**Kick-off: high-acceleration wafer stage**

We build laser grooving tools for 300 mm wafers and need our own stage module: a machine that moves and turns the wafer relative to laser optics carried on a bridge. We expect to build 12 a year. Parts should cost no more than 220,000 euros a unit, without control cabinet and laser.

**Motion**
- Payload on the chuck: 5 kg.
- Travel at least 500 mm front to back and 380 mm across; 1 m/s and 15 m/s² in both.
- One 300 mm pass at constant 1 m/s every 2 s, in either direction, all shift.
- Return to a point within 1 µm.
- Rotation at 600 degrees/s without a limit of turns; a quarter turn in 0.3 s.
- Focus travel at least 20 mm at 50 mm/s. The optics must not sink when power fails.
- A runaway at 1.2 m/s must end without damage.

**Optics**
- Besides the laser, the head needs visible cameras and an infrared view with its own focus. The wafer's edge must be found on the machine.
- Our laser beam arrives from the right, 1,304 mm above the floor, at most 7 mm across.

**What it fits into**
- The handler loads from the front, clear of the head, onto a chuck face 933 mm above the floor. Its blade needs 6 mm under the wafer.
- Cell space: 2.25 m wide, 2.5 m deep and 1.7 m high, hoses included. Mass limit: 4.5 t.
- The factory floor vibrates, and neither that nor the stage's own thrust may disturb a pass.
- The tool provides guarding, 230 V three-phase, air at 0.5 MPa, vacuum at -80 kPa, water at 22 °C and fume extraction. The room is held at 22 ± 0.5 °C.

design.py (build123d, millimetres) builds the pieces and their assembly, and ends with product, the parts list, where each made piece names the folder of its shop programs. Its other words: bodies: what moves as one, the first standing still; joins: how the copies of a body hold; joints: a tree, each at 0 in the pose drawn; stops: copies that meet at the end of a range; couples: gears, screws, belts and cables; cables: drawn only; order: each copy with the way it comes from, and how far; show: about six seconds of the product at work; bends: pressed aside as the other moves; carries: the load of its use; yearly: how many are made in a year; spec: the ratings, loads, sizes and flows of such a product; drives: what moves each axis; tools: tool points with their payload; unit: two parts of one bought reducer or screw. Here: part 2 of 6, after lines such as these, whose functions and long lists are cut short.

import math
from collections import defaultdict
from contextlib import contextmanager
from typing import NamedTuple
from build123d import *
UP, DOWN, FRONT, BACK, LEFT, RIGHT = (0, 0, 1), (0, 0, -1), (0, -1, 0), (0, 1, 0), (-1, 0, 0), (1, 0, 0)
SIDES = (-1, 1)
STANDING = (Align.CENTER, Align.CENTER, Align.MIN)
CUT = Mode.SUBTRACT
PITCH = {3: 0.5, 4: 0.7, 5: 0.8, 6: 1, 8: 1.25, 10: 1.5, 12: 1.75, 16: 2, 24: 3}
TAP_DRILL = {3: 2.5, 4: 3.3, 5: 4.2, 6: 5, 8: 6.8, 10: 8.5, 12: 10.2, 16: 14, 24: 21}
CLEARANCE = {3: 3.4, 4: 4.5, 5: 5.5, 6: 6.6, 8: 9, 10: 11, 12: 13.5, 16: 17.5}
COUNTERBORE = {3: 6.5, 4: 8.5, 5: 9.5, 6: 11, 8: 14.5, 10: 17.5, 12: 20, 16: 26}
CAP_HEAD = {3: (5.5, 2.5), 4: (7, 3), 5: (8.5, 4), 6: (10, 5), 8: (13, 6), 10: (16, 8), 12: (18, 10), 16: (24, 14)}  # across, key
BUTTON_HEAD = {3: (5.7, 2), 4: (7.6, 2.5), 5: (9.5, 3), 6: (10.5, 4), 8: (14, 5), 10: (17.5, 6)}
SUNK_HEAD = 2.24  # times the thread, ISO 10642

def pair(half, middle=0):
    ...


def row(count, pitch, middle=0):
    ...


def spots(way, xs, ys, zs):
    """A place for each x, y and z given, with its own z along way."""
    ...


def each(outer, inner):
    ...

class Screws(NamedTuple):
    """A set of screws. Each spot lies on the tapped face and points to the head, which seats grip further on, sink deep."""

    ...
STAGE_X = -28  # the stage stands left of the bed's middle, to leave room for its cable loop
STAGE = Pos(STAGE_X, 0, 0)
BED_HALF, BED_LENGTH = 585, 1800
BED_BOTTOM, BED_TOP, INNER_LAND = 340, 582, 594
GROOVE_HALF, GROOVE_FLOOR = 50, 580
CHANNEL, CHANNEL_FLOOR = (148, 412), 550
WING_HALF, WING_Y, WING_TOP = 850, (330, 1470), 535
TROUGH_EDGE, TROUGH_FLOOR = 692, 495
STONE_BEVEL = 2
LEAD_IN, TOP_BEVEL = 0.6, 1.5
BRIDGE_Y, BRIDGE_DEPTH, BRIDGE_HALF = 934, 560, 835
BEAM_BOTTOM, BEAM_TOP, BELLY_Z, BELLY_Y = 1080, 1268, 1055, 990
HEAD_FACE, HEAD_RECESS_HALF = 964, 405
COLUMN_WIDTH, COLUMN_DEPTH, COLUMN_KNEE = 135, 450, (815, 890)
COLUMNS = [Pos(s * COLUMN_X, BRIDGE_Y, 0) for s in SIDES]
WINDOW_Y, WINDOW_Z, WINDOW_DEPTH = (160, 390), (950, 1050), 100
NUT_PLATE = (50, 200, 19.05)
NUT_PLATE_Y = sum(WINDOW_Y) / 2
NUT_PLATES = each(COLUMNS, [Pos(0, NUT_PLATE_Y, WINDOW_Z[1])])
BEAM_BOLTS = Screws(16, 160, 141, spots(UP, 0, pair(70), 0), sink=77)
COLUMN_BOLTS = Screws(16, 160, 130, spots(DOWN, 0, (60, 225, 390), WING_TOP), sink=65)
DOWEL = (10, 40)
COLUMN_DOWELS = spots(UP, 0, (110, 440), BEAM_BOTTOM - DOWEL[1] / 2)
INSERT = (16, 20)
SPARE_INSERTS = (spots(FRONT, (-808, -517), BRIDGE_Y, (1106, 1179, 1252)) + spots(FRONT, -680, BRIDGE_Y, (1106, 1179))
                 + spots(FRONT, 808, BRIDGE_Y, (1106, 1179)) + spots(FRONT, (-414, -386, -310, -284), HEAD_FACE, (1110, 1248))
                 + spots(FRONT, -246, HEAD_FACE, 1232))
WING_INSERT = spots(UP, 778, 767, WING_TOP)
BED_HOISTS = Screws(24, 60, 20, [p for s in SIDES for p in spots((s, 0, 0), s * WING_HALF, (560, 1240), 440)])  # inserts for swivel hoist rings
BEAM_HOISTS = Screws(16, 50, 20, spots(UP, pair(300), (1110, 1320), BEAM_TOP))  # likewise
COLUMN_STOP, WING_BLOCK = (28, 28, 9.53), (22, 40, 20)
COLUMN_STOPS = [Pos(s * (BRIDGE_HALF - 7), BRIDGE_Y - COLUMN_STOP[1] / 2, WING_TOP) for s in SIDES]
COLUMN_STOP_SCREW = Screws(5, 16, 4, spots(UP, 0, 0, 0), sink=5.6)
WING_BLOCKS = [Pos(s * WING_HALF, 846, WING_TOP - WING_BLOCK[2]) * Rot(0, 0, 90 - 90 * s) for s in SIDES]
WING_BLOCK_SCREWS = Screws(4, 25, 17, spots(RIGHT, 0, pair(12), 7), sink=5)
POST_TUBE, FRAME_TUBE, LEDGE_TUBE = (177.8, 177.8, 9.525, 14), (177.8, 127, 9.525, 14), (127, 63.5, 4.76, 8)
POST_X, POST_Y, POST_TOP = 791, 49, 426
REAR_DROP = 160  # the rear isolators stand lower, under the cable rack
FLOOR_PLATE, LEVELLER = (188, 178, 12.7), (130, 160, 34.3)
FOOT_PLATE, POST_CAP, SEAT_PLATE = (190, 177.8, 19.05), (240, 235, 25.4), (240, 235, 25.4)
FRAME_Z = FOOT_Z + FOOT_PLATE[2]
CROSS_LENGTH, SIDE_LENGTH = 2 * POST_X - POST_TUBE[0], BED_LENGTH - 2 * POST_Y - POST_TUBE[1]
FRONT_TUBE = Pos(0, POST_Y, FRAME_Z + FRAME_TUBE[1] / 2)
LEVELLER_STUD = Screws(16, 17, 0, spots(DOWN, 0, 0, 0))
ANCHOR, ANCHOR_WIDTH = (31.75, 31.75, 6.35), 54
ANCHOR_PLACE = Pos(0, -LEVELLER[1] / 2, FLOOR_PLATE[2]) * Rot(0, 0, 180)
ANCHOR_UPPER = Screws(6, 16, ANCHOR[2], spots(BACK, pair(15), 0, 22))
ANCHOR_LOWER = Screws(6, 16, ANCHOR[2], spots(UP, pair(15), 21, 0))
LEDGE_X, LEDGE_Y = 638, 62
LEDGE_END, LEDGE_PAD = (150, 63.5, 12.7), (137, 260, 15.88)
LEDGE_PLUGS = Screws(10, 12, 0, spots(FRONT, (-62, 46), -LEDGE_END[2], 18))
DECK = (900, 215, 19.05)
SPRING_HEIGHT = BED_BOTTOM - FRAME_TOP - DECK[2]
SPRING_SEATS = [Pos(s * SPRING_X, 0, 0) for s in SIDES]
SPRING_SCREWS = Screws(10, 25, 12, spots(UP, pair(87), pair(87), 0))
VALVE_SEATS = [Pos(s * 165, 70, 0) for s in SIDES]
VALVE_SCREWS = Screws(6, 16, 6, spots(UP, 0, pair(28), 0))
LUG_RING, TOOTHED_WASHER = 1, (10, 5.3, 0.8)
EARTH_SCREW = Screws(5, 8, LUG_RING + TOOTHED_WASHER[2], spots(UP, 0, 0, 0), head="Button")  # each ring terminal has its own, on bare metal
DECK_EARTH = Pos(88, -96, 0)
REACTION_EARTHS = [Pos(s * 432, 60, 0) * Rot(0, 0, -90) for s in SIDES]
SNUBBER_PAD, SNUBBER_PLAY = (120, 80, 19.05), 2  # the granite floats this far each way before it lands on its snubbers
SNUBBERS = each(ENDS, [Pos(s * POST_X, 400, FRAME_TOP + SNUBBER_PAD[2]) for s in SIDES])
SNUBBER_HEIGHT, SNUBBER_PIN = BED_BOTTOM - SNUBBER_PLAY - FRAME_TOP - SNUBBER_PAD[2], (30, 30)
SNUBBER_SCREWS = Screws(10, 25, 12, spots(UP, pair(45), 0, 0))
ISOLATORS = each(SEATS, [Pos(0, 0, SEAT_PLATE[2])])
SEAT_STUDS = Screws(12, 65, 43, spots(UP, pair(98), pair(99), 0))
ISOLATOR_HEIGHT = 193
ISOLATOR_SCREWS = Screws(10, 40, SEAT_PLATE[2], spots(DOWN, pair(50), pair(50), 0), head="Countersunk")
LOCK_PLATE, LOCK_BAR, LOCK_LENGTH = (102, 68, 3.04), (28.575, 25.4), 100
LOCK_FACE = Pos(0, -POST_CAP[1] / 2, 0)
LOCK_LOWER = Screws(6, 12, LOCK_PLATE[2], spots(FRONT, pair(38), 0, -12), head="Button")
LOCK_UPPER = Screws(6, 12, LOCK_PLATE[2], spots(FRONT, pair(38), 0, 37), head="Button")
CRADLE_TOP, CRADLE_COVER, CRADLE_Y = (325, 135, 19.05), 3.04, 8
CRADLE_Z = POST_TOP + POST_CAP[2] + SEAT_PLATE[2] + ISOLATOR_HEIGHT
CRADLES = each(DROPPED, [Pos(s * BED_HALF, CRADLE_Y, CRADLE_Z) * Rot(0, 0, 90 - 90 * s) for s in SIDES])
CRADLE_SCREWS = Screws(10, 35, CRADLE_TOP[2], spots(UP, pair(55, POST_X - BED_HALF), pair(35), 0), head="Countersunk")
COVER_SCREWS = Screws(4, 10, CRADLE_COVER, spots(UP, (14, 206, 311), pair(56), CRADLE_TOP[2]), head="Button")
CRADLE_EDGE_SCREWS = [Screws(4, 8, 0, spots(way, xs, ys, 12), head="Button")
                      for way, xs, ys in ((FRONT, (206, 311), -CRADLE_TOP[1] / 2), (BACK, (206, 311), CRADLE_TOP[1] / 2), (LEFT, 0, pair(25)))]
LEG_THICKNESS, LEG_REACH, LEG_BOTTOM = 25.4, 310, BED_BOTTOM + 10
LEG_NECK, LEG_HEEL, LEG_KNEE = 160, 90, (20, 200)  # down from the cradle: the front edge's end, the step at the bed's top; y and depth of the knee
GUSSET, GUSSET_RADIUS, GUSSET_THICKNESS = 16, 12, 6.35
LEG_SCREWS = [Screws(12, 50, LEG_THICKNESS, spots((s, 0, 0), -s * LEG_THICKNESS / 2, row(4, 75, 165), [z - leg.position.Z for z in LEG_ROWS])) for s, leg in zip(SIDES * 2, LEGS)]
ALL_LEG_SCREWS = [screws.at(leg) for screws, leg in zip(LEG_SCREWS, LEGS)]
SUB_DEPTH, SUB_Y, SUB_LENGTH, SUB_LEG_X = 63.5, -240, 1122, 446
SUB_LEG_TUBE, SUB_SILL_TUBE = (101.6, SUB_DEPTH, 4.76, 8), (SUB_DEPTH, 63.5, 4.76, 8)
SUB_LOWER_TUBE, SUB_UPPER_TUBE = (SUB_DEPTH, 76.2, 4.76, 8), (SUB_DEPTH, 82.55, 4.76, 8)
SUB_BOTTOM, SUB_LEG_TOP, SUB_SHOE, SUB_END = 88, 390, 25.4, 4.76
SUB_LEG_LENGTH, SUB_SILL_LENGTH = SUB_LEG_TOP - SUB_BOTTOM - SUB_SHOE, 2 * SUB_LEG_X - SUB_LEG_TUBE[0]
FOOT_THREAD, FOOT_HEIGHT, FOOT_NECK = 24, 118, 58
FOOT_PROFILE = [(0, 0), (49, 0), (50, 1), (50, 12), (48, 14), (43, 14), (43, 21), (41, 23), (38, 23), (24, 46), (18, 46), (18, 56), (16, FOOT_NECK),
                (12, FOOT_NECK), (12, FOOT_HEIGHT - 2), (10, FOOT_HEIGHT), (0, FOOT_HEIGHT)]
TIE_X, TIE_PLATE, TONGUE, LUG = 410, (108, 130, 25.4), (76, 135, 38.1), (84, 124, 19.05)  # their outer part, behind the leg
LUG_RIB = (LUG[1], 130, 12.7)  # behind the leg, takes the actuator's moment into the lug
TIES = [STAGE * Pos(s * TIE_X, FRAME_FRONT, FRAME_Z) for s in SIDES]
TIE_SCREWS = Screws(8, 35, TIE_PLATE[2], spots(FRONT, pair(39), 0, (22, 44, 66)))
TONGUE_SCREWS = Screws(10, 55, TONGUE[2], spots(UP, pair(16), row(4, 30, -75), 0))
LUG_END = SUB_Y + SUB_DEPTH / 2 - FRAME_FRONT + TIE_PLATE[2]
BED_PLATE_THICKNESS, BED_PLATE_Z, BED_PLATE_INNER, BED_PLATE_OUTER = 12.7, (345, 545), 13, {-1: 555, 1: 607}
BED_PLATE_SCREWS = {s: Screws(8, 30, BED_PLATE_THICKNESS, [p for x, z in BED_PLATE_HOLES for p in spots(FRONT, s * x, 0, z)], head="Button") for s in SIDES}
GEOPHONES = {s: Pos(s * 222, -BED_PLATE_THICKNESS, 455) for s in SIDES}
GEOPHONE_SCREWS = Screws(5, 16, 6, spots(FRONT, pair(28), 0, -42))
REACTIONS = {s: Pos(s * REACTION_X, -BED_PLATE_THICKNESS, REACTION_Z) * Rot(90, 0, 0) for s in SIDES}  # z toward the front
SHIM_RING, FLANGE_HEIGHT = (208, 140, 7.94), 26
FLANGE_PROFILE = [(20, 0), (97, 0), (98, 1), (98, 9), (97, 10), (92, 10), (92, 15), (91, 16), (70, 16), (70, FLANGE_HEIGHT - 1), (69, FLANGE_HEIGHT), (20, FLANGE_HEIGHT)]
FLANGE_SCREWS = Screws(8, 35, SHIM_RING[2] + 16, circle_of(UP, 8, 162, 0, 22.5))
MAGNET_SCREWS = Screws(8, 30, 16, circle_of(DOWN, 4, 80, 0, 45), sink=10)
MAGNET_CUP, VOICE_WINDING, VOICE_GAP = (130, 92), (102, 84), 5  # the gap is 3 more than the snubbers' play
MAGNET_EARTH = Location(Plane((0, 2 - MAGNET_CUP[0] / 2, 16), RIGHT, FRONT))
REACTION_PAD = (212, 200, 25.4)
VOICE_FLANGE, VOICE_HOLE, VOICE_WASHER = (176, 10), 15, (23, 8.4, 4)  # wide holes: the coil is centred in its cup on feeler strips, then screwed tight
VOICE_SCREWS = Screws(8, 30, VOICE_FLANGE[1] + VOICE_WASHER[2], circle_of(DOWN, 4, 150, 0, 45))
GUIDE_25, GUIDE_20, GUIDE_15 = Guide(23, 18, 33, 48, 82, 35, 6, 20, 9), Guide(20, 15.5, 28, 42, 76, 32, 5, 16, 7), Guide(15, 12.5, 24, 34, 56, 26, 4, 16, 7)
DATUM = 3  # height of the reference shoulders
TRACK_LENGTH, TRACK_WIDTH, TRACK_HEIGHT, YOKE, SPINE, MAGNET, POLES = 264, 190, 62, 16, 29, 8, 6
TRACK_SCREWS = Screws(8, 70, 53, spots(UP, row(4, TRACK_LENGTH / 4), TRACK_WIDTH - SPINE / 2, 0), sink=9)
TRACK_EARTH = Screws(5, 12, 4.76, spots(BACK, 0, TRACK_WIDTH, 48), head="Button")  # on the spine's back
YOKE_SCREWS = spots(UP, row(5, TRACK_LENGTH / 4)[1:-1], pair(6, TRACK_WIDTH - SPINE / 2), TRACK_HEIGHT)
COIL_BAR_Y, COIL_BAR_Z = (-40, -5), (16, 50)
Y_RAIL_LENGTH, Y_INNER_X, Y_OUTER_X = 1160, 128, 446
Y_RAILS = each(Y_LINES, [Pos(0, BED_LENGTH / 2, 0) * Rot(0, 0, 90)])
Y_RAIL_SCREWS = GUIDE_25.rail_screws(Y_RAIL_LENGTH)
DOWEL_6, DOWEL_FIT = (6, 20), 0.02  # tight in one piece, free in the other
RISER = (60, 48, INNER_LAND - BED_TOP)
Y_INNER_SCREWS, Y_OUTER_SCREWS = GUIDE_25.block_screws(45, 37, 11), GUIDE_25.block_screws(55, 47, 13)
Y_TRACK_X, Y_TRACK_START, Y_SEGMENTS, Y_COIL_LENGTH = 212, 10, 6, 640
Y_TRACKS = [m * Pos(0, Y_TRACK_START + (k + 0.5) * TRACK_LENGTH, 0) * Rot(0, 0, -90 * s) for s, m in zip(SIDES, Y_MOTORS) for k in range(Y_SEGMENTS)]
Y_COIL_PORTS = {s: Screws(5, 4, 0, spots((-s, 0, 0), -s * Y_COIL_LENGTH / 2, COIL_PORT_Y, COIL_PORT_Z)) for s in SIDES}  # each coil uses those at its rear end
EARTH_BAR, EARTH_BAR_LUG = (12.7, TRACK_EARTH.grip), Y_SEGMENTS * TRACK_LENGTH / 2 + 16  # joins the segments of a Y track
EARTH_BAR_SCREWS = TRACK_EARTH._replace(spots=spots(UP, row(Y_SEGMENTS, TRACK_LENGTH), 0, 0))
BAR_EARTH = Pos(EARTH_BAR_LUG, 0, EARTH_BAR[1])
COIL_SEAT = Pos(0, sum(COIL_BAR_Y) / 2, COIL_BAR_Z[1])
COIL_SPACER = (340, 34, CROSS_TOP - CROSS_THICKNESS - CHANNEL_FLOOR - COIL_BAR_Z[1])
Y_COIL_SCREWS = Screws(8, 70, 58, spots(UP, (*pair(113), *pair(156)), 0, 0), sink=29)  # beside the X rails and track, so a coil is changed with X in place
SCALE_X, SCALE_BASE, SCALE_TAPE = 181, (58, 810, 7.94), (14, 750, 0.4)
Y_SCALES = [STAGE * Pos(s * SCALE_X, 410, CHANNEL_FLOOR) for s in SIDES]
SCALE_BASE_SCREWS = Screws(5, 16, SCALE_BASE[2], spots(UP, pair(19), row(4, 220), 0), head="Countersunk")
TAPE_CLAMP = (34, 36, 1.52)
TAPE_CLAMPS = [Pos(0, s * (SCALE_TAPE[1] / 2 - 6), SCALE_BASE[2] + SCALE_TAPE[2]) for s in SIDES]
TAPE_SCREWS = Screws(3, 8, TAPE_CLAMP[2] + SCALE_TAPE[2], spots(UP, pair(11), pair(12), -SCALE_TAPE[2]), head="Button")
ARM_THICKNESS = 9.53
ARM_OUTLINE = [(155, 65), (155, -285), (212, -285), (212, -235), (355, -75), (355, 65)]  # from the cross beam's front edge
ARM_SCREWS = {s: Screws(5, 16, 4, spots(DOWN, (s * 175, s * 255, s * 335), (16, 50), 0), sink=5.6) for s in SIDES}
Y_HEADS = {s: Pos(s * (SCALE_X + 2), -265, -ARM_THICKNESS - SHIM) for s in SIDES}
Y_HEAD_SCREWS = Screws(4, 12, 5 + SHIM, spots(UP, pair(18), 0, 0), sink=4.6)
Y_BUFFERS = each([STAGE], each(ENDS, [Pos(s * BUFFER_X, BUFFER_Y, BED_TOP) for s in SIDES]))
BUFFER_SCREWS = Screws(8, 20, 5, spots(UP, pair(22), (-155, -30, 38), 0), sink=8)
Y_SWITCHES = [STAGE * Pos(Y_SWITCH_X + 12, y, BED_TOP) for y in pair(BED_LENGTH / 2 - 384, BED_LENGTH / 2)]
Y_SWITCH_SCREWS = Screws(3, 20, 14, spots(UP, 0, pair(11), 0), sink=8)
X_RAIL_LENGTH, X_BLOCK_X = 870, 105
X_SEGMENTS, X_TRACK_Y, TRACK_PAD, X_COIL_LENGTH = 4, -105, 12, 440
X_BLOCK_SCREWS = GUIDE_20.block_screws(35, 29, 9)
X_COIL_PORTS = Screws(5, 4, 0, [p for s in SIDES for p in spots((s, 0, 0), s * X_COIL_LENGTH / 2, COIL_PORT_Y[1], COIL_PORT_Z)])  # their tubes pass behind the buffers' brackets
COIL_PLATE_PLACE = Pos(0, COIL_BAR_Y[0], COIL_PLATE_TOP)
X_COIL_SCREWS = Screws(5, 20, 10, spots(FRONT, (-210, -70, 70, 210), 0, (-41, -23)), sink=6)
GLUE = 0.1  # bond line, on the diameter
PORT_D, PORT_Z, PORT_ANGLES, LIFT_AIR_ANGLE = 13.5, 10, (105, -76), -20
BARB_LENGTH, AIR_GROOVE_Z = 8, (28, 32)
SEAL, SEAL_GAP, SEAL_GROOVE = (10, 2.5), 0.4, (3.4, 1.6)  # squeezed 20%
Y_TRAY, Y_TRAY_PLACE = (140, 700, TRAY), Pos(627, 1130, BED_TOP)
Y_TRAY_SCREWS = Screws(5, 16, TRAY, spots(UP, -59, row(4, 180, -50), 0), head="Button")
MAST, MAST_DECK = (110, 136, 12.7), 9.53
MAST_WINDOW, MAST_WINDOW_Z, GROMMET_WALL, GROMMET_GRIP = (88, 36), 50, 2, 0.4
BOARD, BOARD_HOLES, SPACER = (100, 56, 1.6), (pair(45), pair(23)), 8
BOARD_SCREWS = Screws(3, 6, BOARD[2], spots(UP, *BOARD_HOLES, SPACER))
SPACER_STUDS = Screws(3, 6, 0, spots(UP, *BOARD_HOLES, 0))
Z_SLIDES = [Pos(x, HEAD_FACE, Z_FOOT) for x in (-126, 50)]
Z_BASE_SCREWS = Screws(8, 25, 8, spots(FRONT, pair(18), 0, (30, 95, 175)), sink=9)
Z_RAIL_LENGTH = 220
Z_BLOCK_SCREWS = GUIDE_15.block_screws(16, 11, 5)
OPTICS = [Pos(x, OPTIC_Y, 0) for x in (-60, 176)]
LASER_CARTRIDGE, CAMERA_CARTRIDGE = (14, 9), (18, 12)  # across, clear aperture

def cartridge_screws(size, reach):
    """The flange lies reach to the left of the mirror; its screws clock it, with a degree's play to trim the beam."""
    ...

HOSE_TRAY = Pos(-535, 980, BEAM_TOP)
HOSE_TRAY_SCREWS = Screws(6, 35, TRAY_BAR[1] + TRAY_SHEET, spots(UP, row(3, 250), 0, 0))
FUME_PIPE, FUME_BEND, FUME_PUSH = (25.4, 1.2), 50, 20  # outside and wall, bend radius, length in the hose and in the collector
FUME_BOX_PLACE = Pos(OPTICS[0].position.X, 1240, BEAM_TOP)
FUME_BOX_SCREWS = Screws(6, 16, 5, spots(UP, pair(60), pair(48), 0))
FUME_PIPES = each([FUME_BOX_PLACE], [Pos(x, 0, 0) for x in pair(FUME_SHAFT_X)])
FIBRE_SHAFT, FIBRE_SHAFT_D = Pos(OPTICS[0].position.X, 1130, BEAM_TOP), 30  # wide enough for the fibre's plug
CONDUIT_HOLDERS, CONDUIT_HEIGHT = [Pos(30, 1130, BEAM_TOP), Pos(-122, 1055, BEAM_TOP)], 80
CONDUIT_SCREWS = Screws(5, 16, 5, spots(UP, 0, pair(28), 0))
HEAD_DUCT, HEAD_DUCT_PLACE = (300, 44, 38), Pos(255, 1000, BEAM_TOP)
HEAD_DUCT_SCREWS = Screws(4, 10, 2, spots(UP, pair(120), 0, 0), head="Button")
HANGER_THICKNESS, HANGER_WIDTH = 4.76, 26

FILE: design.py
HANGERS = [Pos(x, 1000, BELLY_Z) for x in pair(146, OPTICS[0].position.X + 6)]
HANGER_SCREWS = Screws(5, 12, HANGER_THICKNESS, spots(DOWN, 0, 25, 0), head="Button")
ALIGNER_PLACE = Pos(-276, 1030, BELLY_Z)
ALIGNER_SCREWS = Screws(5, 16, 7, spots(DOWN, pair(26), 46, 0))
SHELF, SHELF_PLACE = (400, 198, 9.53), Pos(598, BRIDGE_Y, BEAM_TOP)
COIL_TURNS, COIL_PITCH, COIL_LEAN = 7, 18, 14  # spare cable on the shelf
STRUT_THICKNESS, STRUT_WIDTH = 3.04, 20
STRUTS = [Pos(x, 0, -SHELF[2]) for x in row(3, 144, 8)]
ANGLE_PATH = [(-STRUT_THICKNESS / 2, -177), (-STRUT_THICKNESS / 2, -STRUT_THICKNESS / 2), (-194, -STRUT_THICKNESS / 2)]
STRUT_PATH = [(-1.5 * STRUT_THICKNESS, -177), (-1.5 * STRUT_THICKNESS, -145), (-162, -1.5 * STRUT_THICKNESS), (-194, -1.5 * STRUT_THICKNESS)]
ANGLE_WALL_SCREWS = Screws(6, 16, STRUT_THICKNESS, spots(FRONT, 0, 0, -22), head="Button")
ANGLE_SHELF_SCREWS = Screws(5, 12, STRUT_THICKNESS, spots(DOWN, 0, -50, 0), head="Button")
STRUT_WALL_SCREWS = Screws(6, 16, 2 * STRUT_THICKNESS, spots(FRONT, 0, 0, -165), head="Button")
STRUT_SHELF_SCREWS = Screws(5, 14, 2 * STRUT_THICKNESS, spots(DOWN, 0, -183, 0), head="Button")
STAND, STAND_PLATE, STAND_POST = (62, 46, 80), (116, 62, 12.7), (34, 34, 76)
HOST_BEAM_Z, LIGHT_WAY, RISER_X = 36, 10, 12
STAND_PLACE = Pos(122, -150, 0)
STAND_SCREWS = Screws(5, 20, SHELF[2], spots(DOWN, pair(12), 0, 0))
FOLD_PLACE = Location(Plane((RISER_X, 0, HOST_BEAM_Z), FRONT, LEFT))
FOLD_SCREWS = cartridge_screws(LASER_CARTRIDGE, STAND[1] / 2)
STAND_PLATE_SCREWS, STAND_SLIDE = Screws(5, 20, STAND_PLATE[2], spots(UP, -20, pair(12), STAND[2])), 2  # in slots, locked after setting
MICROMETER_AXIS, MICROMETER_TIP = spots(RIGHT, 0, -STAND[1] / 2 - 8, 73), -16
STAND_DOWEL = spots(UP, MICROMETER_TIP - DOWEL_6[0] / 2, MICROMETER_AXIS[0].position.Y, STAND[2] - DOWEL_6[1] / 2)  # the micrometer's spindle bears on it
STAND_POST_PLACE = Pos(RISER_X, 0, STAND[2] + STAND_PLATE[2])
STAND_POST_SCREWS = Screws(4, 20, STAND_PLATE[2], spots(DOWN, pair(12), 0, 0), head="Countersunk")
MIRROR_CELL, MIRROR_CAP, MIRROR_Z = 16, (40, 34, 4), 58
MIRROR_CAP_SCREWS = Screws(3, 10, MIRROR_CAP[2], spots(UP, pair(12.5), 0, STAND_POST[2]), head="Button")
COUPLER_PORT = spots(BACK, 0, STAND_POST[1] / 2, MIRROR_Z)[0]
MICROMETER_SCREWS = Screws(3, 20, 14, spots(FRONT, 24, -STAND[1] / 2, (54, 62)))
SHUTTER_PLACE = STAND_PLACE * Pos(56, 0, 0)
SHUTTER_SCREWS = Screws(4, 16, SHELF[2], spots(DOWN, 0, pair(14), 0))

# ---------------------------------------------------------------- Cable rack behind the bed
RACK_BAR, RACK_HEIGHT, ARM_BAR = (38.1, 38.1), 476, (19.05, 31.75)
RACK_POSTS = [Pos(-60, BED_LENGTH, 450), Pos(545, BED_LENGTH, 450), Pos(-780, WING_Y[1], 378)]
RACK_POST_SCREWS = Screws(8, 55, RACK_BAR[1], spots(BACK, 0, 0, (30, 95)))
RACK_LEVELS = {"rail": 254, "panel": 315, "duct": 376, "lower": 416, "upper": 460}
RACK_ARM_SCREWS = Screws(8, 30, ARM_BAR[0], spots(FRONT, pair(10), 0, 0), head="Button")
RACK_ARMS = {"Rack rail": (0, "rail", (-60, 640)), "Lower arm": (1, "lower", (-216, 105)), "Upper arm": (1, "upper", (-213, 51)), "Side arm": (2, "upper", (-25, 290))}  # post, level, reach
RACK_SPAN = (0, RACK_POSTS[1].position.X - RACK_POSTS[0].position.X)
PANEL_X, PANEL_HEIGHT, PANEL_THICKNESS = (-190, 815), 84, 6.35
PANEL = RACK_POSTS[0] * Pos(0, 0, RACK_LEVELS["panel"])
PANEL_SCREWS = Screws(5, 16, PANEL_THICKNESS, spots(FRONT, 0, 0, pair(28)), head="Button")
RACK_DUCT = (740, 34, 32)
RACK_DUCT_SCREWS = Screws(4, 10, 2, spots(FRONT, 0, 0, RACK_LEVELS["duct"]), head="Button")
PANEL_BACK = Rot(-90, 0, 0)
SOCKET_D, SOCKET_THREAD, GLAND = 20, (16, 1.5), (14, 20)  # M23 sockets pass a hole, M12 sockets screw into M16 x 1.5; each grips its lead in a gland
SOCKET_FIELDS = [  # middle, pitch across, pitch up, and the leads row by row from the bottom
    (735, 42, 40, [["left y motor", "right y motor", "left reaction motor", "right reaction motor"], ["x motor", "theta motor", "z motor", "z2 motor"]]),
    (491, 30, 28, [["tower board", "theta 1 encoder", "theta 2 encoder", "x encoder", "left y encoder", "right y encoder"],
                   ["main lamp", "review lamp", "valves", "z switches", "z2 switches", "shutter"],
                   ["main camera", "side camera", "review camera", "edge camera", "camera supply", "height sensor"]]),
    (83, 30, 28, [["y feed water", "y return water", "x feed water", "x return water"], ["drive stop", "left geophone", "right geophone", "rack board"],
                  ["isolator 1", "isolator 2", "isolator 3", "isolator 4"]])]
SOCKETS = {lead: Pos(x, 0, z) * PANEL_BACK for middle, across, up, rows in SOCKET_FIELDS
           for z, leads in zip(row(len(rows), up), rows) for x, lead in zip(row(len(leads), across, middle), leads)}
SOCKET_KINDS = {"motor": "Socket", "encoder": "Encoder socket", "camera": "Data socket", "stop": "Stop socket", "water": "Water coupling"}
SOCKET_PIECES = {lead: SOCKET_KINDS.get(lead.split()[-1], "Signal socket") for lead in SOCKETS}
MOTOR_SOCKETS, SMALL_SOCKETS = ([place for lead, place in SOCKETS.items() if (SOCKET_PIECES[lead] == "Socket") == large] for large in (True, False))
SOCKET_SCREWS = Screws(3, 8, 3, spots(UP, pair(9.9), pair(9.9), 0))  # the square flange of M23 sockets
STOP_BOX = Pos(-143, 0, 0) * PANEL_BACK
STOP_BOX_SCREWS = Screws(4, 10, 4, spots(UP, pair(38), 0, 0))
PANEL_BOARD = Pos(195, 0, 0) * PANEL_BACK
VALVE_BLOCK = Pos(330, -PANEL_THICKNESS, 8) * Rot(90, 0, 0)
VALVE_BLOCK_SCREWS = Screws(4, 10, 4, spots(UP, pair(58), 0, 0))
VALVE_INLETS, INLET_D = spots(DOWN, pair(20), 0, 0), 14  # air and vacuum, push-in for 8 mm tube, through the panel
PANEL_EARTHS = [Location(Plane((x, 0, -10), DOWN, BACK)) for x in row(4, 17, -55)]


# ================================================================ Features that many pieces share
def block(xs, ys, zs, mode=Mode.ADD):
    with Locations((min(xs), min(ys), min(zs))):
        Box(*(abs(b - a) for a, b in (xs, ys, zs)), align=Align.MIN, mode=mode)


def rods(places, d, start, end, mode=Mode.ADD):
    with Locations(*each(places, [Pos(0, 0, start)])):
        Cylinder(d / 2, end - start, align=STANDING, mode=mode)


def bore(places, d, start, end):
    rods(places, d, start, end, CUT)


def clear(*sets):
    """Clearance holes, with their counterbores or countersinks."""
    for screws in sets:
        bore(screws.spots, CLEARANCE[screws.m], 0, screws.grip)
        if screws.sink:
            bore(screws.spots, COUNTERBORE[screws.m], screws.grip, screws.grip + screws.sink)
        if screws.head == "Countersunk":
            radius = SUNK_HEAD * screws.m / 2
            with Locations(*each(screws.spots, [Pos(0, 0, screws.grip - radius)])):
                Cone(0, radius, radius, align=STANDING, mode=CUT)


def slots(screws, way, reach):
    """Clearance holes drawn out by reach to both sides along way."""
    for spot in screws.spots:
        plane = Plane(spot.position, way, Plane(spot).z_dir)
        with BuildSketch(plane) as slot:
            SlotCenterToCenter(2 * reach, CLEARANCE[screws.m])
        extrude(slot.sketch, amount=screws.grip, dir=plane.z_dir, mode=CUT)


def tap(*sets):
    """Blind threads, drilled three pitches deeper."""
    for screws in sets:
        bore(screws.spots, screws.m, -screws.thread, 0)
        bore(screws.spots, TAP_DRILL[screws.m], -screws.thread - math.ceil(3 * PITCH[screws.m]), 0)


def tap_through(depth, *sets):
    for screws in sets:
        bore(screws.spots, screws.m, -depth, 0)


def inserts(*sets):
    """The threads of a bought piece."""
    for screws in sets:
        bore(screws.spots, screws.m, -screws.thread, 0)


def slab(size, radius=0, plane=Plane.XY, middle=(0, 0)):
    """A plate of width, height and thickness that stands on the plane."""
    with BuildSketch(plane) as outline:
        with Locations(middle):
            RectangleRounded(*size[:2], radius) if radius else Rectangle(*size[:2])
    extrude(outline.sketch, amount=size[2], dir=plane.z_dir)


def prism(points, thickness, plane=Plane.XY, radius=0, mode=Mode.ADD):
    with BuildSketch(plane) as outline:
        Polygon(*points, align=None)
        if radius:
            fillet(outline.vertices(), radius)
    extrude(outline.sketch, amount=thickness, dir=plane.z_dir, mode=mode)


def turned(profile):
    with BuildSketch(Plane.XZ) as half:
        Polygon(*profile, align=None)
    revolve(half.sketch, Axis.Z)


def ring(outer, inner, start, end):
    turned([(inner / 2, start), (outer / 2, start), (outer / 2, end), (inner / 2, end)])


def seated_ring(outer, inner, start, end):
    """A ring whose four edges are chamfered."""
    with BuildSketch(Plane.XZ) as half:
        with Locations(((outer + inner) / 4, (start + end) / 2)):
            Rectangle((outer - inner) / 2, end - start)
        chamfer(half.vertices(), LEAD_IN)
    revolve(half.sketch, Axis.Z)


def tube(section, plane, length):
    width, height, wall, radius = section
    with BuildSketch(plane) as walls:
        RectangleRounded(width, height, radius)
        RectangleRounded(width - 2 * wall, height - 2 * wall, radius - wall, mode=CUT)
    extrude(walls.sketch, amount=length, dir=plane.z_dir)


def folded(path, thickness, plane, width):
    """Sheet bent along a path through its middle, with an inside radius of one thickness."""
    with BuildSketch(plane) as section:
        with BuildLine():
            FilletPolyline(*path, radius=1.5 * thickness)
        trace(line_width=thickness)
    extrude(section.sketch, amount=width, dir=plane.z_dir)


def hexagon(across, start, end, mode=Mode.ADD):
    with BuildSketch(Plane.XY.offset(start)) as flats:
        RegularPolygon(across / 2, 6, major_radius=False)
    extrude(flats.sketch, amount=end - start, mode=mode)


def datum(guide, length, side, width):
    """The shoulder that a master rail is pressed against; the other rails are drawn tight as the carriage runs along them"""
    block(pair(length / 2), (side * guide.width / 2, side * (guide.width / 2 + width)), (0, DATUM))


HERE = [Pos()]
ALONG_X, ALONG_Y = [Rot(0, 90, 0)], [Rot(-90, 0, 0)]


# ================================================================ Standard parts
def make_screw(head, m, length):
    with BuildPart() as screw:
        tip = [(0, -length), (m / 2 - 0.4, -length), (m / 2, 0.4 - length)]
        if head == "Cap":
            across, key = CAP_HEAD[m]
            top, crown = m, [(m / 2, 0), (across / 2, 0), (across / 2, 0.9 * m), (across / 2 - 0.1 * m, m)]
        elif head == "Button":
            across, key = BUTTON_HEAD[m]
            top, crown = 0.55 * m, [(m / 2, 0), (across / 2, 0), (across / 2, 0.08 * m), (0.42 * across, 0.3 * m), (0.62 * key, 0.55 * m)]
        else:
            across, key = SUNK_HEAD * m, BUTTON_HEAD[m][1]
            top, crown = 0, [(m / 2, (m - across) / 2), (across / 2, 0)]
        turned([*tip, *crown, (0, top)])
        hexagon(key, top - 0.4 * m, top, CUT)
    return screw.part


def make_nut(m, across, height):
    with BuildPart() as nut:
        hexagon(across, 0, height)
        bore(HERE, m, 0, height)
    return nut.part


def make_washer(outer, inner, thickness):
    with BuildPart() as washer:
        ring(outer, inner, 0, thickness)
    return washer.part


def make_stud():
    with BuildPart() as stud:
        rods(HERE, SEAT_STUDS.m, -SEAT_STUDS.length, 0)
    return stud.part


def make_dowel(d, length):
    with BuildPart() as dowel:
        rods(HERE, d, 0, length)
        chamfer(dowel.edges().filter_by(GeomType.CIRCLE), 0.6)
    return dowel.part


def make_diamond_pin():  # the second pin of each pair is relieved along the line to the first, so their pitch may stray
    d, length = DOWEL_6
    with BuildPart() as pin:
        rods(HERE, d, 0, length)
        chamfer(pin.edges().filter_by(GeomType.CIRCLE), LEAD_IN)
        for side in SIDES:
            prism([(side * x, y) for x, y in ((0, -4), (1.8, 0), (0, 4), (d, 4), (d, -4))][::-side], length, Plane.XY.offset(8), mode=CUT)
    return pin.part


def make_seal():
    with BuildPart() as seal:
        Torus(sum(SEAL) / 2, SEAL[1] / 2)
    return seal.part


def make_spacer():
    with BuildPart() as spacer:
        hexagon(5.5, 0, SPACER)
        rods(HERE, 3, -SPACER_STUDS.length, 0)
        bore(HERE, 3, SPACER - BOARD_SCREWS.thread, SPACER)
    return spacer.part


def make_earth_lug():
    with BuildPart() as lug:
        rods(HERE, 10, 0, LUG_RING)
        block((0, 9), pair(2), (0, LUG_RING))
        rods(spots(RIGHT, 0, 0, 3), 5.6, 7, 17)
        bore(HERE, 5.3, 0, LUG_RING)
    return lug.part


def make_toothed_washer():
    with BuildPart() as washer:
        ring(*TOOTHED_WASHER[:2], 0, TOOTHED_WASHER[2])
    return washer.part


def make_port_grommet():
    with BuildPart() as grommet:
        turned([(3.5, -12), (PORT_D / 2, -12), (PORT_D / 2 + GROMMET_GRIP, -10), (PORT_D / 2 + GROMMET_GRIP, 0), (8.5, 0), (8.5, 2), (3.5, 2)])
    return grommet.part


def make_mast_grommet():
    with BuildPart() as grommet:
        for grown, start, end, mode in ((GROMMET_GRIP, 0, MAST[2], Mode.ADD), (3, MAST[2], MAST[2] + 2, Mode.ADD), (-GROMMET_WALL, 0, MAST[2] + 2, CUT)):
            with BuildSketch(Plane.XZ.offset(-start)):
                with Locations((0, MAST_WINDOW_Z)):
                    RectangleRounded(*(size + 2 * grown for size in MAST_WINDOW), 8 + grown)
            extrude(amount=start - end, mode=mode)
    return grommet.part


def make_fitting():
    with BuildPart() as fitting:
        turned([(1.2, -4), (2.5, -4), (2.5, 0), (5, 0), (5, 10), (4, 10), (4, 12), (5, 12), (5, 14), (3.1, 14), (3.1, 3), (1.2, 3)])
    return fitting.part


def make_barb():
    with BuildPart() as barb:
        turned([(0.5, -3), (1.5, -3), (1.5, 0), (1.5, 3), (1, 3), (1, 5), (1.3, 5), (0.9, BARB_LENGTH), (0.5, BARB_LENGTH)])
        hexagon(4.5, 0, 3)
        bore(HERE, 1, 0, 3)
    return barb.part


# ================================================================ Main frame
def make_floor_plate():
    with BuildPart() as plate:
        slab(FLOOR_PLATE, 16)
        slab((ANCHOR_WIDTH + 4, 60, FLOOR_PLATE[2]), 5, middle=(0, -86))
        bore(spots(UP, pair(78), pair(72), 0), 13.5, 0, FLOOR_PLATE[2])  # for floor anchors
        tap_through(FLOOR_PLATE[2], ANCHOR_LOWER.at(ANCHOR_PLACE))
    return plate.part


LEVELLER_TAPS = [ANCHOR_UPPER.at(Pos(0, 0, -FLOOR_PLATE[2]) * ANCHOR_PLACE)]


def make_leveller():
    with BuildPart() as leveller:
        slab(LEVELLER, 4)
        for side in SIDES:
            block((side * 58, side * 66), pair(81), (11, 23), CUT)
        rods(spots(BACK, 0, LEVELLER[1] / 2, 17), 20, 0, 14)  # wedge screw
        rods(HERE, LEVELLER_STUD.m, LEVELLER[2], LEVELLER[2] + LEVELLER_STUD.length)
        inserts(*LEVELLER_TAPS)
    return leveller.part


def make_anchor():
    reach, height, wall = ANCHOR
    with BuildPart() as anchor:
        prism([(0, 0), (0, height), (wall, height), (wall, wall), (reach, wall), (reach, 0)], ANCHOR_WIDTH, Plane.YZ.offset(-ANCHOR_WIDTH / 2))
        clear(ANCHOR_UPPER, ANCHOR_LOWER)
    return anchor.part


def make_foot_plate():
    with BuildPart() as plate:
        slab(FOOT_PLATE, 10, middle=((FOOT_PLATE[0] - POST_TUBE[0]) / 2, 0))
        tap_through(FOOT_PLATE[2], LEVELLER_STUD)
    return plate.part


def post(length):
    with BuildPart() as upright:
        tube(POST_TUBE, Plane.XY, length)
        bore(spots(BACK, 0, POST_TUBE[1] / 2, length - 40), 6.6, -POST_TUBE[2], 0)  # vent
    return upright.part


def make_front_post():
    return post(POST_TOP - FRAME_Z)


def make_rear_post():
    return post(POST_TOP - REAR_DROP - FRAME_Z)


def make_post_cap():
    with BuildPart() as cap:
        slab(POST_CAP, 5)
        tap_through(POST_CAP[2], SEAT_STUDS.at(Pos(0, 0, POST_CAP[2])))
    return cap.part


def make_lock_bar():
    with BuildPart() as bar:
        block(pair(LOCK_LENGTH / 2), (0, LOCK_BAR[0]), (-LOCK_BAR[1], 0))
        tap(LOCK_LOWER)
    return bar.part


def make_front_tube():
    with BuildPart() as member:
        tube(FRAME_TUBE, Plane.YZ.offset(-CROSS_LENGTH / 2), CROSS_LENGTH)
        tap_through(FRAME_TUBE[2] + 1, TIE_SCREWS.at(*TIES).inside(FRONT_TUBE))
    return member.part


def make_cross_tube():
    with BuildPart() as member:
        tube(FRAME_TUBE, Plane.YZ.offset(-CROSS_LENGTH / 2), CROSS_LENGTH)
        bore(spots(DOWN, 0, 0, -FRAME_TUBE[1] / 2), 6.6, -FRAME_TUBE[2], 0)  # vent
    return member.part


def make_side_tube():
    with BuildPart() as member:
        tube(FRAME_TUBE, Plane.XZ.offset(-SIDE_LENGTH / 2), SIDE_LENGTH)
        bore(spots(DOWN, 0, 0, -FRAME_TUBE[1] / 2), 6.6, -FRAME_TUBE[2], 0)  # vent
    return member.part


def make_ledge():
    with BuildPart() as member:
        tube(LEDGE_TUBE, Plane.XZ.offset(LEDGE_Y - BED_LENGTH / 2), BED_LENGTH - 2 * LEDGE_Y)
    return member.part


def make_ledge_end():
    with BuildPart() as plate:
        slab(LEDGE_END, 2, Plane.XZ, ((LEDGE_TUBE[0] - LEDGE_END[0]) / 2, LEDGE_END[1] / 2))
        tap_through(LEDGE_END[2], LEDGE_PLUGS)
    return plate.part


def make_ledge_pad():
    with BuildPart() as pad:
        slab(LEDGE_PAD, 4)
    return pad.part


def make_deck():
    with BuildPart() as deck:
        slab(DECK, 6, Plane.XY.offset(-DECK[2]))
        tap_through(DECK[2], SPRING_SCREWS.at(*SPRING_SEATS), VALVE_SCREWS.at(*VALVE_SEATS), EARTH_SCREW.at(DECK_EARTH, *REACTION_EARTHS))
    return deck.part


def make_snubber_pad():
    with BuildPart() as pad:
        slab(SNUBBER_PAD, 4, Plane.XY.offset(-SNUBBER_PAD[2]))
        tap_through(SNUBBER_PAD[2], SNUBBER_SCREWS)
    return pad.part


# ================================================================ Isolation
def make_air_spring():
    with BuildPart() as spring:
        slab((205, 205, SPRING_SCREWS.grip), 8)
        slab((162, 162, SPRING_HEIGHT - 24), 35)
        rods(HERE, 130, 0, SPRING_HEIGHT - 10)
        rods(HERE, 150, SPRING_HEIGHT - 10, SPRING_HEIGHT)
        clear(SPRING_SCREWS)
    return spring.part


def make_levelling_valve():
    with BuildPart() as valve:
        slab((30, 70, VALVE_SCREWS.grip), 3)
        slab((30, 38, 80), 3)
        block(pair(6), (-15, 15), (84, 88))  # lever
        rods(HERE, 8, 80, 84)
        rods(spots(UP, 0, 8, 0), 8, 88, SPRING_HEIGHT)  # feeler under the bed
        clear(VALVE_SCREWS)
    return valve.part


def make_snubber():  # the bed lands on its head, and its pin stands in a socket of the bed
    with BuildPart() as snubber:
        slab((114, 70, SNUBBER_SCREWS.grip), 6)
        rods(HERE, 44, 0, SNUBBER_HEIGHT)
        rods(HERE, 64, SNUBBER_HEIGHT - 30, SNUBBER_HEIGHT)  # head, screwed up or down to set the play
        rods(HERE, SNUBBER_PIN[0], 0, SNUBBER_HEIGHT + SNUBBER_PIN[1])
        chamfer(snubber.faces().sort_by(Axis.Z)[-1].edges(), 4)
        clear(SNUBBER_SCREWS)
    return snubber.part


def make_seat_plate():
    with BuildPart() as plate:
        slab(SEAT_PLATE, 3)
        bore(SEAT_STUDS.spots, CLEARANCE[SEAT_STUDS.m], 0, SEAT_PLATE[2])
        clear(ISOLATOR_SCREWS.at(Pos(0, 0, SEAT_PLATE[2])))
        tap(LOCK_UPPER.at(Pos(0, 0, -POST_CAP[2]) * LOCK_FACE))
    return plate.part


ISOLATOR_TAPS = [ISOLATOR_SCREWS, CRADLE_SCREWS.at(CRADLES[0]).inside(ISOLATORS[0])]


def make_isolator():
    width, depth, notch, lid = 216, 168, 30, 25
    with BuildPart() as isolator:
        slab((150, 150, 9), 6)
        slab((width, depth, 20), 3, Plane.XY.offset(9))
        slab((width - 4, depth - 4, ISOLATOR_HEIGHT - lid - 33), 8, Plane.XY.offset(29))
        for x in pair(width / 2 - notch):
            for y in pair(depth / 2):
                block(pair(2, x), pair(8, y), (9, ISOLATOR_HEIGHT), CUT)  # seams beside the corner covers
        rods(HERE, 140, 29, ISOLATOR_HEIGHT - lid)
        slab((width, 190, lid), 3, Plane.XY.offset(ISOLATOR_HEIGHT - lid), (0, -12))
        slab((146, 126, 4), 3, Plane.XZ.offset(depth / 2 - 2), (0, 94))  # front cover
        rods(spots(FRONT, pair(64), -depth / 2, (40, 148)) + spots(FRONT, pair(40), 2 - depth / 2, 19), 7, 0, 3.5)
        for side in SIDES:
            rods(spots((side, 0, 0), side * (width / 2 - 2), (-20, 15, 50), 135), 14, 0, 10)  # air and cable ports
        inserts(*ISOLATOR_TAPS)
    return isolator.part


def make_lock_plate():
    with BuildPart() as plate:
        slab(LOCK_PLATE, 3, Plane.XZ, (0, 12.5))
        clear(LOCK_LOWER, LOCK_UPPER)
    return plate.part


def make_cradle_top():
    with BuildPart() as plate:
        slab(CRADLE_TOP, 3, middle=(CRADLE_TOP[0] / 2, 0))
        clear(CRADLE_SCREWS)
        tap(COVER_SCREWS, *CRADLE_EDGE_SCREWS)
    return plate.part


def cradle_leg(outline, screws):
    with BuildPart() as leg:
        prism(outline, LEG_THICKNESS, Plane.YZ.offset(-LEG_THICKNESS / 2), 3)
        clear(screws)
    return leg.part


def make_cradle_leg():
    half, bottom, (knee_y, knee) = CRADLE_TOP[1] / 2, LEG_BOTTOM - CRADLE_Z, LEG_KNEE
    return cradle_leg([(-half, 0), (-half, -LEG_NECK), (knee_y, -knee), (knee_y, bottom), (LEG_REACH, bottom), (LEG_REACH, -LEG_HEEL), (half, -LEG_HEEL), (half, 0)], LEG_SCREWS[1])


def make_rear_cradle_leg():
    half, bottom = CRADLE_TOP[1] / 2, LEG_BOTTOM - CRADLE_Z + REAR_DROP
    return cradle_leg([(-half, 0), (-half, bottom), (LEG_REACH, bottom), (LEG_REACH, 0)], LEG_SCREWS[3])


def make_cradle_gusset():
    with BuildPart() as gusset:
        with BuildSketch(Plane.XZ):
            Rectangle(GUSSET, GUSSET, align=(Align.MIN, Align.MAX))
            with Locations((GUSSET, -GUSSET)):
                Circle(GUSSET_RADIUS, mode=CUT)
        extrude(amount=GUSSET_THICKNESS / 2, both=True)
    return gusset.part


def make_cradle_cover():
    with BuildPart() as cover:
        slab((*CRADLE_TOP[:2], CRADLE_COVER), 3, Plane.XY.offset(CRADLE_TOP[2]), (CRADLE_TOP[0] / 2, 0))
        clear(COVER_SCREWS)
    return cover.part


# ================================================================ Reaction frame and actuators
def make_sub_leg():
    with BuildPart() as leg:
        tube(SUB_LEG_TUBE, Plane.XY, SUB_LEG_LENGTH)
        bore(spots(BACK, 0, SUB_DEPTH / 2, 180), 6.6, -SUB_LEG_TUBE[2], 0)  # vent
    return leg.part


def sub_beam(section, length):
    with BuildPart() as member:
        tube(section, Plane.YZ.offset(-length / 2), length)
        bore(spots(BACK, 0, SUB_DEPTH / 2, 0), 6.6, -section[2], 0)  # vent
    return member.part


def make_sub_sill():
    return sub_beam(SUB_SILL_TUBE, SUB_SILL_LENGTH)


def make_sub_lower_beam():
    return sub_beam(SUB_LOWER_TUBE, SUB_LENGTH)


def make_sub_upper_beam():
    return sub_beam(SUB_UPPER_TUBE, SUB_LENGTH)


def make_sub_end():
    height = SUB_LOWER_TUBE[1] + SUB_UPPER_TUBE[1]
    with BuildPart() as plate:
        slab((SUB_DEPTH, height, SUB_END), SUB_LOWER_TUBE[3], Plane.YZ.offset(-SUB_END / 2), (0, height / 2))
    return plate.part


def make_sub_shoe():
    with BuildPart() as shoe:
        slab((*SUB_LEG_TUBE[:2], SUB_SHOE), SUB_LEG_TUBE[3])
        bore(HERE, FOOT_THREAD, 0, SUB_SHOE)
    return shoe.part


def make_foot():
    with BuildPart() as foot:
        turned(FOOT_PROFILE)
        bore(spots(RIGHT, 0, 0, 51), 5.5, -18, 18)  # for a tommy bar
    return foot.part


def make_lug():
    with BuildPart() as lug:
        slab(LUG, 3, Plane.XY.offset(-LUG[2]), (0, LUG_END + LUG[1] / 2))
        tap_through(LUG[2], TONGUE_SCREWS)
    return lug.part


def make_lug_rib():
    length, height, thickness = LUG_RIB
    with BuildPart() as rib:
        prism([(0, 0), (length, 0), (length, LUG[2] + 6), (16, height), (0, height)], thickness, Plane.YZ.offset(-thickness / 2))
    return rib.part


def make_tie_plate():
    with BuildPart() as plate:
        slab(TIE_PLATE, 8, Plane.XZ, (0, TIE_PLATE[1] / 2 + 3))
        clear(TIE_SCREWS)
    return plate.part


def make_tongue():
    half, length, corner = TONGUE[0] / 2, TONGUE[1], 12
    with BuildPart() as tongue:
        prism([(-half, 0), (-half, corner - length), (corner - half, -length), (half - corner, -length), (half, corner - length), (half, 0)], TONGUE[2])
        clear(TONGUE_SCREWS)
    return tongue.part


def make_reaction_pad():
    with BuildPart() as pad:
        slab(REACTION_PAD, 4, middle=(0, 20))
        tap_through(REACTION_PAD[2], VOICE_SCREWS)
    return pad.part

def bed_plate(side):
    width, height = BED_PLATE_OUTER[side] - BED_PLATE_INNER, BED_PLATE_Z[1] - BED_PLATE_Z[0]
    with BuildPart() as plate:
        slab((width, height, BED_PLATE_THICKNESS), 5, Plane.XZ, (side * (BED_PLATE_INNER + width / 2), sum(BED_PLATE_Z) / 2))
        clear(BED_PLATE_SCREWS[side])
        tap_through(BED_PLATE_THICKNESS, FLANGE_SCREWS.at(REACTIONS[side]), GEOPHONE_SCREWS.at(GEOPHONES[side]))
    return plate.part


def make_left_bed_plate():
    return bed_plate(-1)


def make_right_bed_plate():
    return bed_plate(1)


def make_geophone():
    with BuildPart() as sensor:
        slab((82, 72, 44), 6, Plane.XZ)
        slab((72, 24, GEOPHONE_SCREWS.grip), 3, Plane.XZ, (0, -38))
        clear(GEOPHONE_SCREWS)
    return sensor.part


def make_shim_ring():
    with BuildPart() as shim:
        ring(SHIM_RING[0], SHIM_RING[1], 0, SHIM_RING[2])
        clear(FLANGE_SCREWS)
    return shim.part


def make_reaction_flange():
    with BuildPart() as flange:
        turned(FLANGE_PROFILE)
        clear(FLANGE_SCREWS.at(Pos(0, 0, -SHIM_RING[2])), MAGNET_SCREWS.at(Pos(0, 0, FLANGE_HEIGHT)))
    return flange.part


def make_reaction_magnet():
    across, length = MAGNET_CUP
    with BuildPart() as cup:
        rods(HERE, across, 0, length)
        with BuildSketch(Plane.XY.offset(24)):
            Circle(VOICE_WINDING[0] / 2 + VOICE_GAP)
            Circle(VOICE_WINDING[1] / 2 - VOICE_GAP, mode=CUT)
        extrude(amount=length - 24, mode=CUT)
        block(pair(across), (-across, MAGNET_EARTH.position.Y), (0, length), CUT)  # flat for the earth terminal
        inserts(MAGNET_SCREWS, EARTH_SCREW.at(MAGNET_EARTH))
    return cup.part


def make_reaction_coil():
    with BuildPart() as coil:
        rods(HERE, VOICE_FLANGE[0], -VOICE_FLANGE[1], 0)
        ring(*VOICE_WINDING, -90, 0)
        bore(VOICE_SCREWS.spots, VOICE_HOLE, 0, VOICE_FLANGE[1])
    return coil.part


# ================================================================ Granite, sawn, lapped and fitted with inserts by a stone works
BED_TAPS = [*ALL_LEG_SCREWS, *(BED_PLATE_SCREWS[s].at(STAGE) for s in SIDES), Y_RAIL_SCREWS.at(*Y_RAILS), TRACK_SCREWS.at(*Y_TRACKS),
            SCALE_BASE_SCREWS.at(*Y_SCALES), BUFFER_SCREWS.at(*Y_BUFFERS), Y_SWITCH_SCREWS.at(*Y_SWITCHES), Y_TRAY_SCREWS.at(Y_TRAY_PLACE), RACK_POST_SCREWS.at(*RACK_POSTS),
            COLUMN_STOP_SCREW.at(*COLUMN_STOPS), WING_BLOCK_SCREWS.at(*WING_BLOCKS), BED_HOISTS]


def make_bed():
    steps = [(CHANNEL[1], BED_TOP), (CHANNEL[1], CHANNEL_FLOOR), (CHANNEL[0], CHANNEL_FLOOR), (CHANNEL[0], INNER_LAND), (GROOVE_HALF, INNER_LAND), (GROOVE_HALF, GROOVE_FLOOR)]
    section = [(-BED_HALF, BED_TOP), (-BED_HALF, BED_BOTTOM), (BED_HALF, BED_BOTTOM), (BED_HALF, BED_TOP),
               *((STAGE_X + x, z) for x, z in steps), *((STAGE_X - x, z) for x, z in reversed(steps))]
    with BuildPart() as bed:
        prism(section, BED_LENGTH, Plane.XZ.offset(-BED_LENGTH))
        chamfer([edge for edge in bed.edges() if min(v.Z for v in edge.vertices()) >= BED_TOP and edge.length > 50], STONE_BEVEL)
        for side in SIDES:
            block((side * BED_HALF, side * WING_HALF), WING_Y, (BED_BOTTOM, WING_TOP))
            block((side * BED_HALF, side * TROUGH_EDGE), WING_Y, (TROUGH_FLOOR, WING_TOP), CUT)
        with Locations(Y_RAILS[0]):
            datum(GUIDE_25, Y_RAIL_LENGTH, -1, 16)
        bore(each(SNUBBERS, [Pos(0, 0, SNUBBER_HEIGHT)]), SNUBBER_PIN[0] + 2 * SNUBBER_PLAY, 0, SNUBBER_PIN[1] + 2 * SNUBBER_PLAY)
        bore(WING_INSERT, INSERT[0] + GLUE, -INSERT[1], 0)
        clear(COLUMN_BOLTS.at(*COLUMNS))
        inserts(*BED_TAPS)
    return bed.part


def column(side):
    outline = [(0, WING_TOP), (COLUMN_DEPTH, WING_TOP), (COLUMN_DEPTH, COLUMN_KNEE[0]), (BRIDGE_DEPTH, COLUMN_KNEE[1]), (BRIDGE_DEPTH, BEAM_BOTTOM), (0, BEAM_BOTTOM)]
    with BuildPart() as stone:
        prism(outline, COLUMN_WIDTH, Plane.YZ.offset(-COLUMN_WIDTH / 2))
        chamfer(stone.faces().sort_by(Axis.Y)[0].edges(), STONE_BEVEL)
        block((-side * COLUMN_WIDTH / 2, side * (WINDOW_DEPTH - COLUMN_WIDTH / 2)), WINDOW_Y, WINDOW_Z, CUT)
        clear(BEAM_BOLTS.at(Pos(0, NUT_PLATE_Y, WINDOW_Z[1])))
        bore(COLUMN_DOWELS, DOWEL[0] + GLUE, 0, DOWEL[1])
        inserts(COLUMN_BOLTS)
    return stone.part


def make_left_column():
    return column(-1)


def make_right_column():
    return column(1)


def make_nut_plate():
    with BuildPart() as plate:
        slab(NUT_PLATE, 3, Plane.XY.offset(-NUT_PLATE[2]))
        tap_through(NUT_PLATE[2], BEAM_BOLTS)
    return plate.part


def make_column_stop():
    with BuildPart() as stop:
        slab(COLUMN_STOP, 2)
        clear(COLUMN_STOP_SCREW)
    return stop.part


def make_wing_block():
    with BuildPart() as holder:
        slab(WING_BLOCK, 2, middle=(WING_BLOCK[0] / 2, 0))
        bore(spots(UP, WING_BLOCK[0] / 2, 0, 0), 8, 0, WING_BLOCK[2])  # M8
        clear(WING_BLOCK_SCREWS)
    return holder.part


STRUT_PLACES = each([SHELF_PLACE], STRUTS)
BEAM_TAPS = [Z_BASE_SCREWS.at(*Z_SLIDES), HOSE_TRAY_SCREWS.at(HOSE_TRAY), FUME_BOX_SCREWS.at(FUME_BOX_PLACE), CONDUIT_SCREWS.at(*CONDUIT_HOLDERS),
             HEAD_DUCT_SCREWS.at(HEAD_DUCT_PLACE), HANGER_SCREWS.at(*HANGERS), ALIGNER_SCREWS.at(ALIGNER_PLACE),
             ANGLE_WALL_SCREWS.at(*STRUT_PLACES), STRUT_WALL_SCREWS.at(*STRUT_PLACES), BEAM_HOISTS]


def make_bridge_beam():
    back = BRIDGE_Y + BRIDGE_DEPTH
    with BuildPart() as beam:
        block(pair(BRIDGE_HALF), (BRIDGE_Y, back), (BEAM_BOTTOM, BEAM_TOP))
        block(pair(HEAD_RECESS_HALF, STAGE_X), (BRIDGE_Y, HEAD_FACE), (BEAM_BOTTOM, BEAM_TOP), CUT)
        chamfer([edge for face in beam.faces().group_by(Axis.Y)[0] for edge in face.edges()], STONE_BEVEL)
        block(pair(BRIDGE_HALF - COLUMN_WIDTH - 2), (BELLY_Y, back), (BELLY_Z, BEAM_BOTTOM))
        bore(FUME_PIPES, FUME_PIPE[0] + 2 * GLUE, BELLY_Z - BEAM_TOP, 0)
        bore([FIBRE_SHAFT], FIBRE_SHAFT_D, BELLY_Z - BEAM_TOP, 0)
        clear(BEAM_BOLTS.at(*NUT_PLATES))
        bore(each(COLUMNS, COLUMN_DOWELS), DOWEL[0] + 1, 0, DOWEL[1] + 2)  # play to square the beam before its bolts are drawn tight
        bore(SPARE_INSERTS, INSERT[0] + GLUE, -INSERT[1], 0)
        inserts(*BEAM_TAPS)
    return beam.part


def make_insert():
    with BuildPart() as insert:
        rods(HERE, INSERT[0], -INSERT[1], 0)
        bore(HERE, 8, 4 - INSERT[1], 0)
    return insert.part


# ================================================================ Guides and linear motors
def rail_section(guide, gap):
    """The rail's outline with its two ball tracks, grown by gap."""
    half, top = guide.width / 2 + gap, guide.height + gap
    side = [(half, 0), (half, 0.42 * guide.height + gap), (half - 2, 0.52 * guide.height + gap), (half - 2, 0.68 * guide.height - gap), (half, 0.78 * guide.height - gap), (half, top)]
    return side + [(-y, z) for y, z in reversed(side)]


def rail(guide, length):
    with BuildPart() as bar:
        prism(rail_section(guide, 0), length, Plane.YZ.offset(-length / 2))
        clear(guide.rail_screws(length))
    return bar.part


def carriage(guide, screws):
    length, cap = guide.block_length, 9
    with BuildPart() as body:
        block(pair(length / 2 - cap), pair(guide.block_width / 2), (5, guide.total))
        block(pair(length / 2), pair(guide.block_width / 2 - 1), (5, guide.total - 1))  # end caps and wipers
        with BuildSketch(Plane.YZ.offset(-length / 2)):
            Polygon(*rail_section(guide, 0.04), align=None)
        extrude(amount=length, dir=RIGHT, mode=CUT)
        inserts(screws)
    return body.part


def make_y_rail():
    return rail(GUIDE_25, Y_RAIL_LENGTH)


def make_x_rail():
    return rail(GUIDE_20, X_RAIL_LENGTH)


def make_z_rail():
    return rail(GUIDE_15, Z_RAIL_LENGTH)


def make_y_block():
    return carriage(GUIDE_25, Y_INNER_SCREWS)


def make_x_block():
    return carriage(GUIDE_20, X_BLOCK_SCREWS)


def make_z_block():
    return carriage(GUIDE_15, Z_BLOCK_SCREWS)


def make_magnet_track():
    pole = TRACK_LENGTH / POLES
    with BuildPart() as track:
        block(pair(TRACK_LENGTH / 2), (0, TRACK_WIDTH), (0, TRACK_HEIGHT))
        chamfer(track.faces().sort_by(Axis.Z)[-1].edges(), 0.8)
        block(pair(TRACK_LENGTH / 2), (0, TRACK_WIDTH - SPINE), (YOKE, TRACK_HEIGHT - YOKE), CUT)
        with Locations(*spots(UP, row(POLES, pole), 70, (YOKE, TRACK_HEIGHT - YOKE - MAGNET))):
            Box(pole - 8, 138, MAGNET, align=STANDING)
        for x in pair(TRACK_LENGTH / 2):
            for z in (YOKE, TRACK_HEIGHT - YOKE):
                block(pair(0.4, x), (TRACK_WIDTH - SPINE, TRACK_WIDTH), pair(0.3, z), CUT)  # seams between yokes and spine
        bore(YOKE_SCREWS, COUNTERBORE[5], -4, 0)
        rods(YOKE_SCREWS, CAP_HEAD[5][0], -4, -0.5)
        clear(TRACK_SCREWS)
        inserts(TRACK_EARTH)
    return track.part


def coil(length, *sets):
    middle = TRACK_HEIGHT / 2
    with BuildPart() as forcer:
        block(pair(length / 2), COIL_BAR_Y, COIL_BAR_Z)
        block(pair(length / 2), (COIL_BAR_Y[1], 142), pair(6, middle))  # potted windings
        block(pair(length / 2), (142, 158), pair(12, middle))
        inserts(*sets)
    return forcer.part


def make_y_coil():
    return coil(Y_COIL_LENGTH, Y_COIL_SCREWS.at(COIL_SEAT), *Y_COIL_PORTS.values())


def make_x_coil():
    return coil(X_COIL_LENGTH, X_COIL_SCREWS.at(COIL_PLATE_PLACE), X_COIL_PORTS)


# ================================================================ Y axis
def make_riser():
    with BuildPart() as riser:
        slab(RISER, 3, Plane.XY.offset(GUIDE_25.total))
        clear(Y_OUTER_SCREWS)
    return riser.part


def make_coil_spacer():  # keeps the coil's heat out of the cross beam
    with BuildPart() as spacer:
        slab(COIL_SPACER, 3)
        clear(Y_COIL_SCREWS)
    return spacer.part


def make_earth_bar():
    with BuildPart() as bar:
        block((EARTH_BAR_SCREWS.spots[0].position.X - 10, EARTH_BAR_LUG + 10), pair(EARTH_BAR[0] / 2), (0, EARTH_BAR[1]))
        clear(EARTH_BAR_SCREWS)
        tap_through(EARTH_BAR[1], EARTH_SCREW.at(BAR_EARTH))
    return bar.part


def make_scale_base():
    with BuildPart() as base:
        slab(SCALE_BASE, 3)
        clear(SCALE_BASE_SCREWS)
        tap_through(SCALE_BASE[2], TAPE_SCREWS.at(*TAPE_CLAMPS))
    return base.part


def make_scale_tape():
    with BuildPart() as tape:
        slab(SCALE_TAPE, plane=Plane.XY.offset(SCALE_BASE[2]))
    return tape.part


def make_tape_clamp():
    with BuildPart() as clamp:
        slab(TAPE_CLAMP, 4)
        bore(spots(UP, pair(TAPE_CLAMP[0] / 2), 0, 0), 11, 0, TAPE_CLAMP[2])
        clear(TAPE_SCREWS)
    return clamp.part


def encoder_arm(side):
    with BuildPart() as arm:
        prism([(side * x, y) for x, y in ARM_OUTLINE], ARM_THICKNESS, Plane.XY.offset(-ARM_THICKNESS), 8)
        clear(ARM_SCREWS[side], Y_HEAD_SCREWS.at(Y_HEADS[side]))
    return arm.part


def make_left_encoder_arm():
    return encoder_arm(-1)


def make_right_encoder_arm():
    return encoder_arm(1)
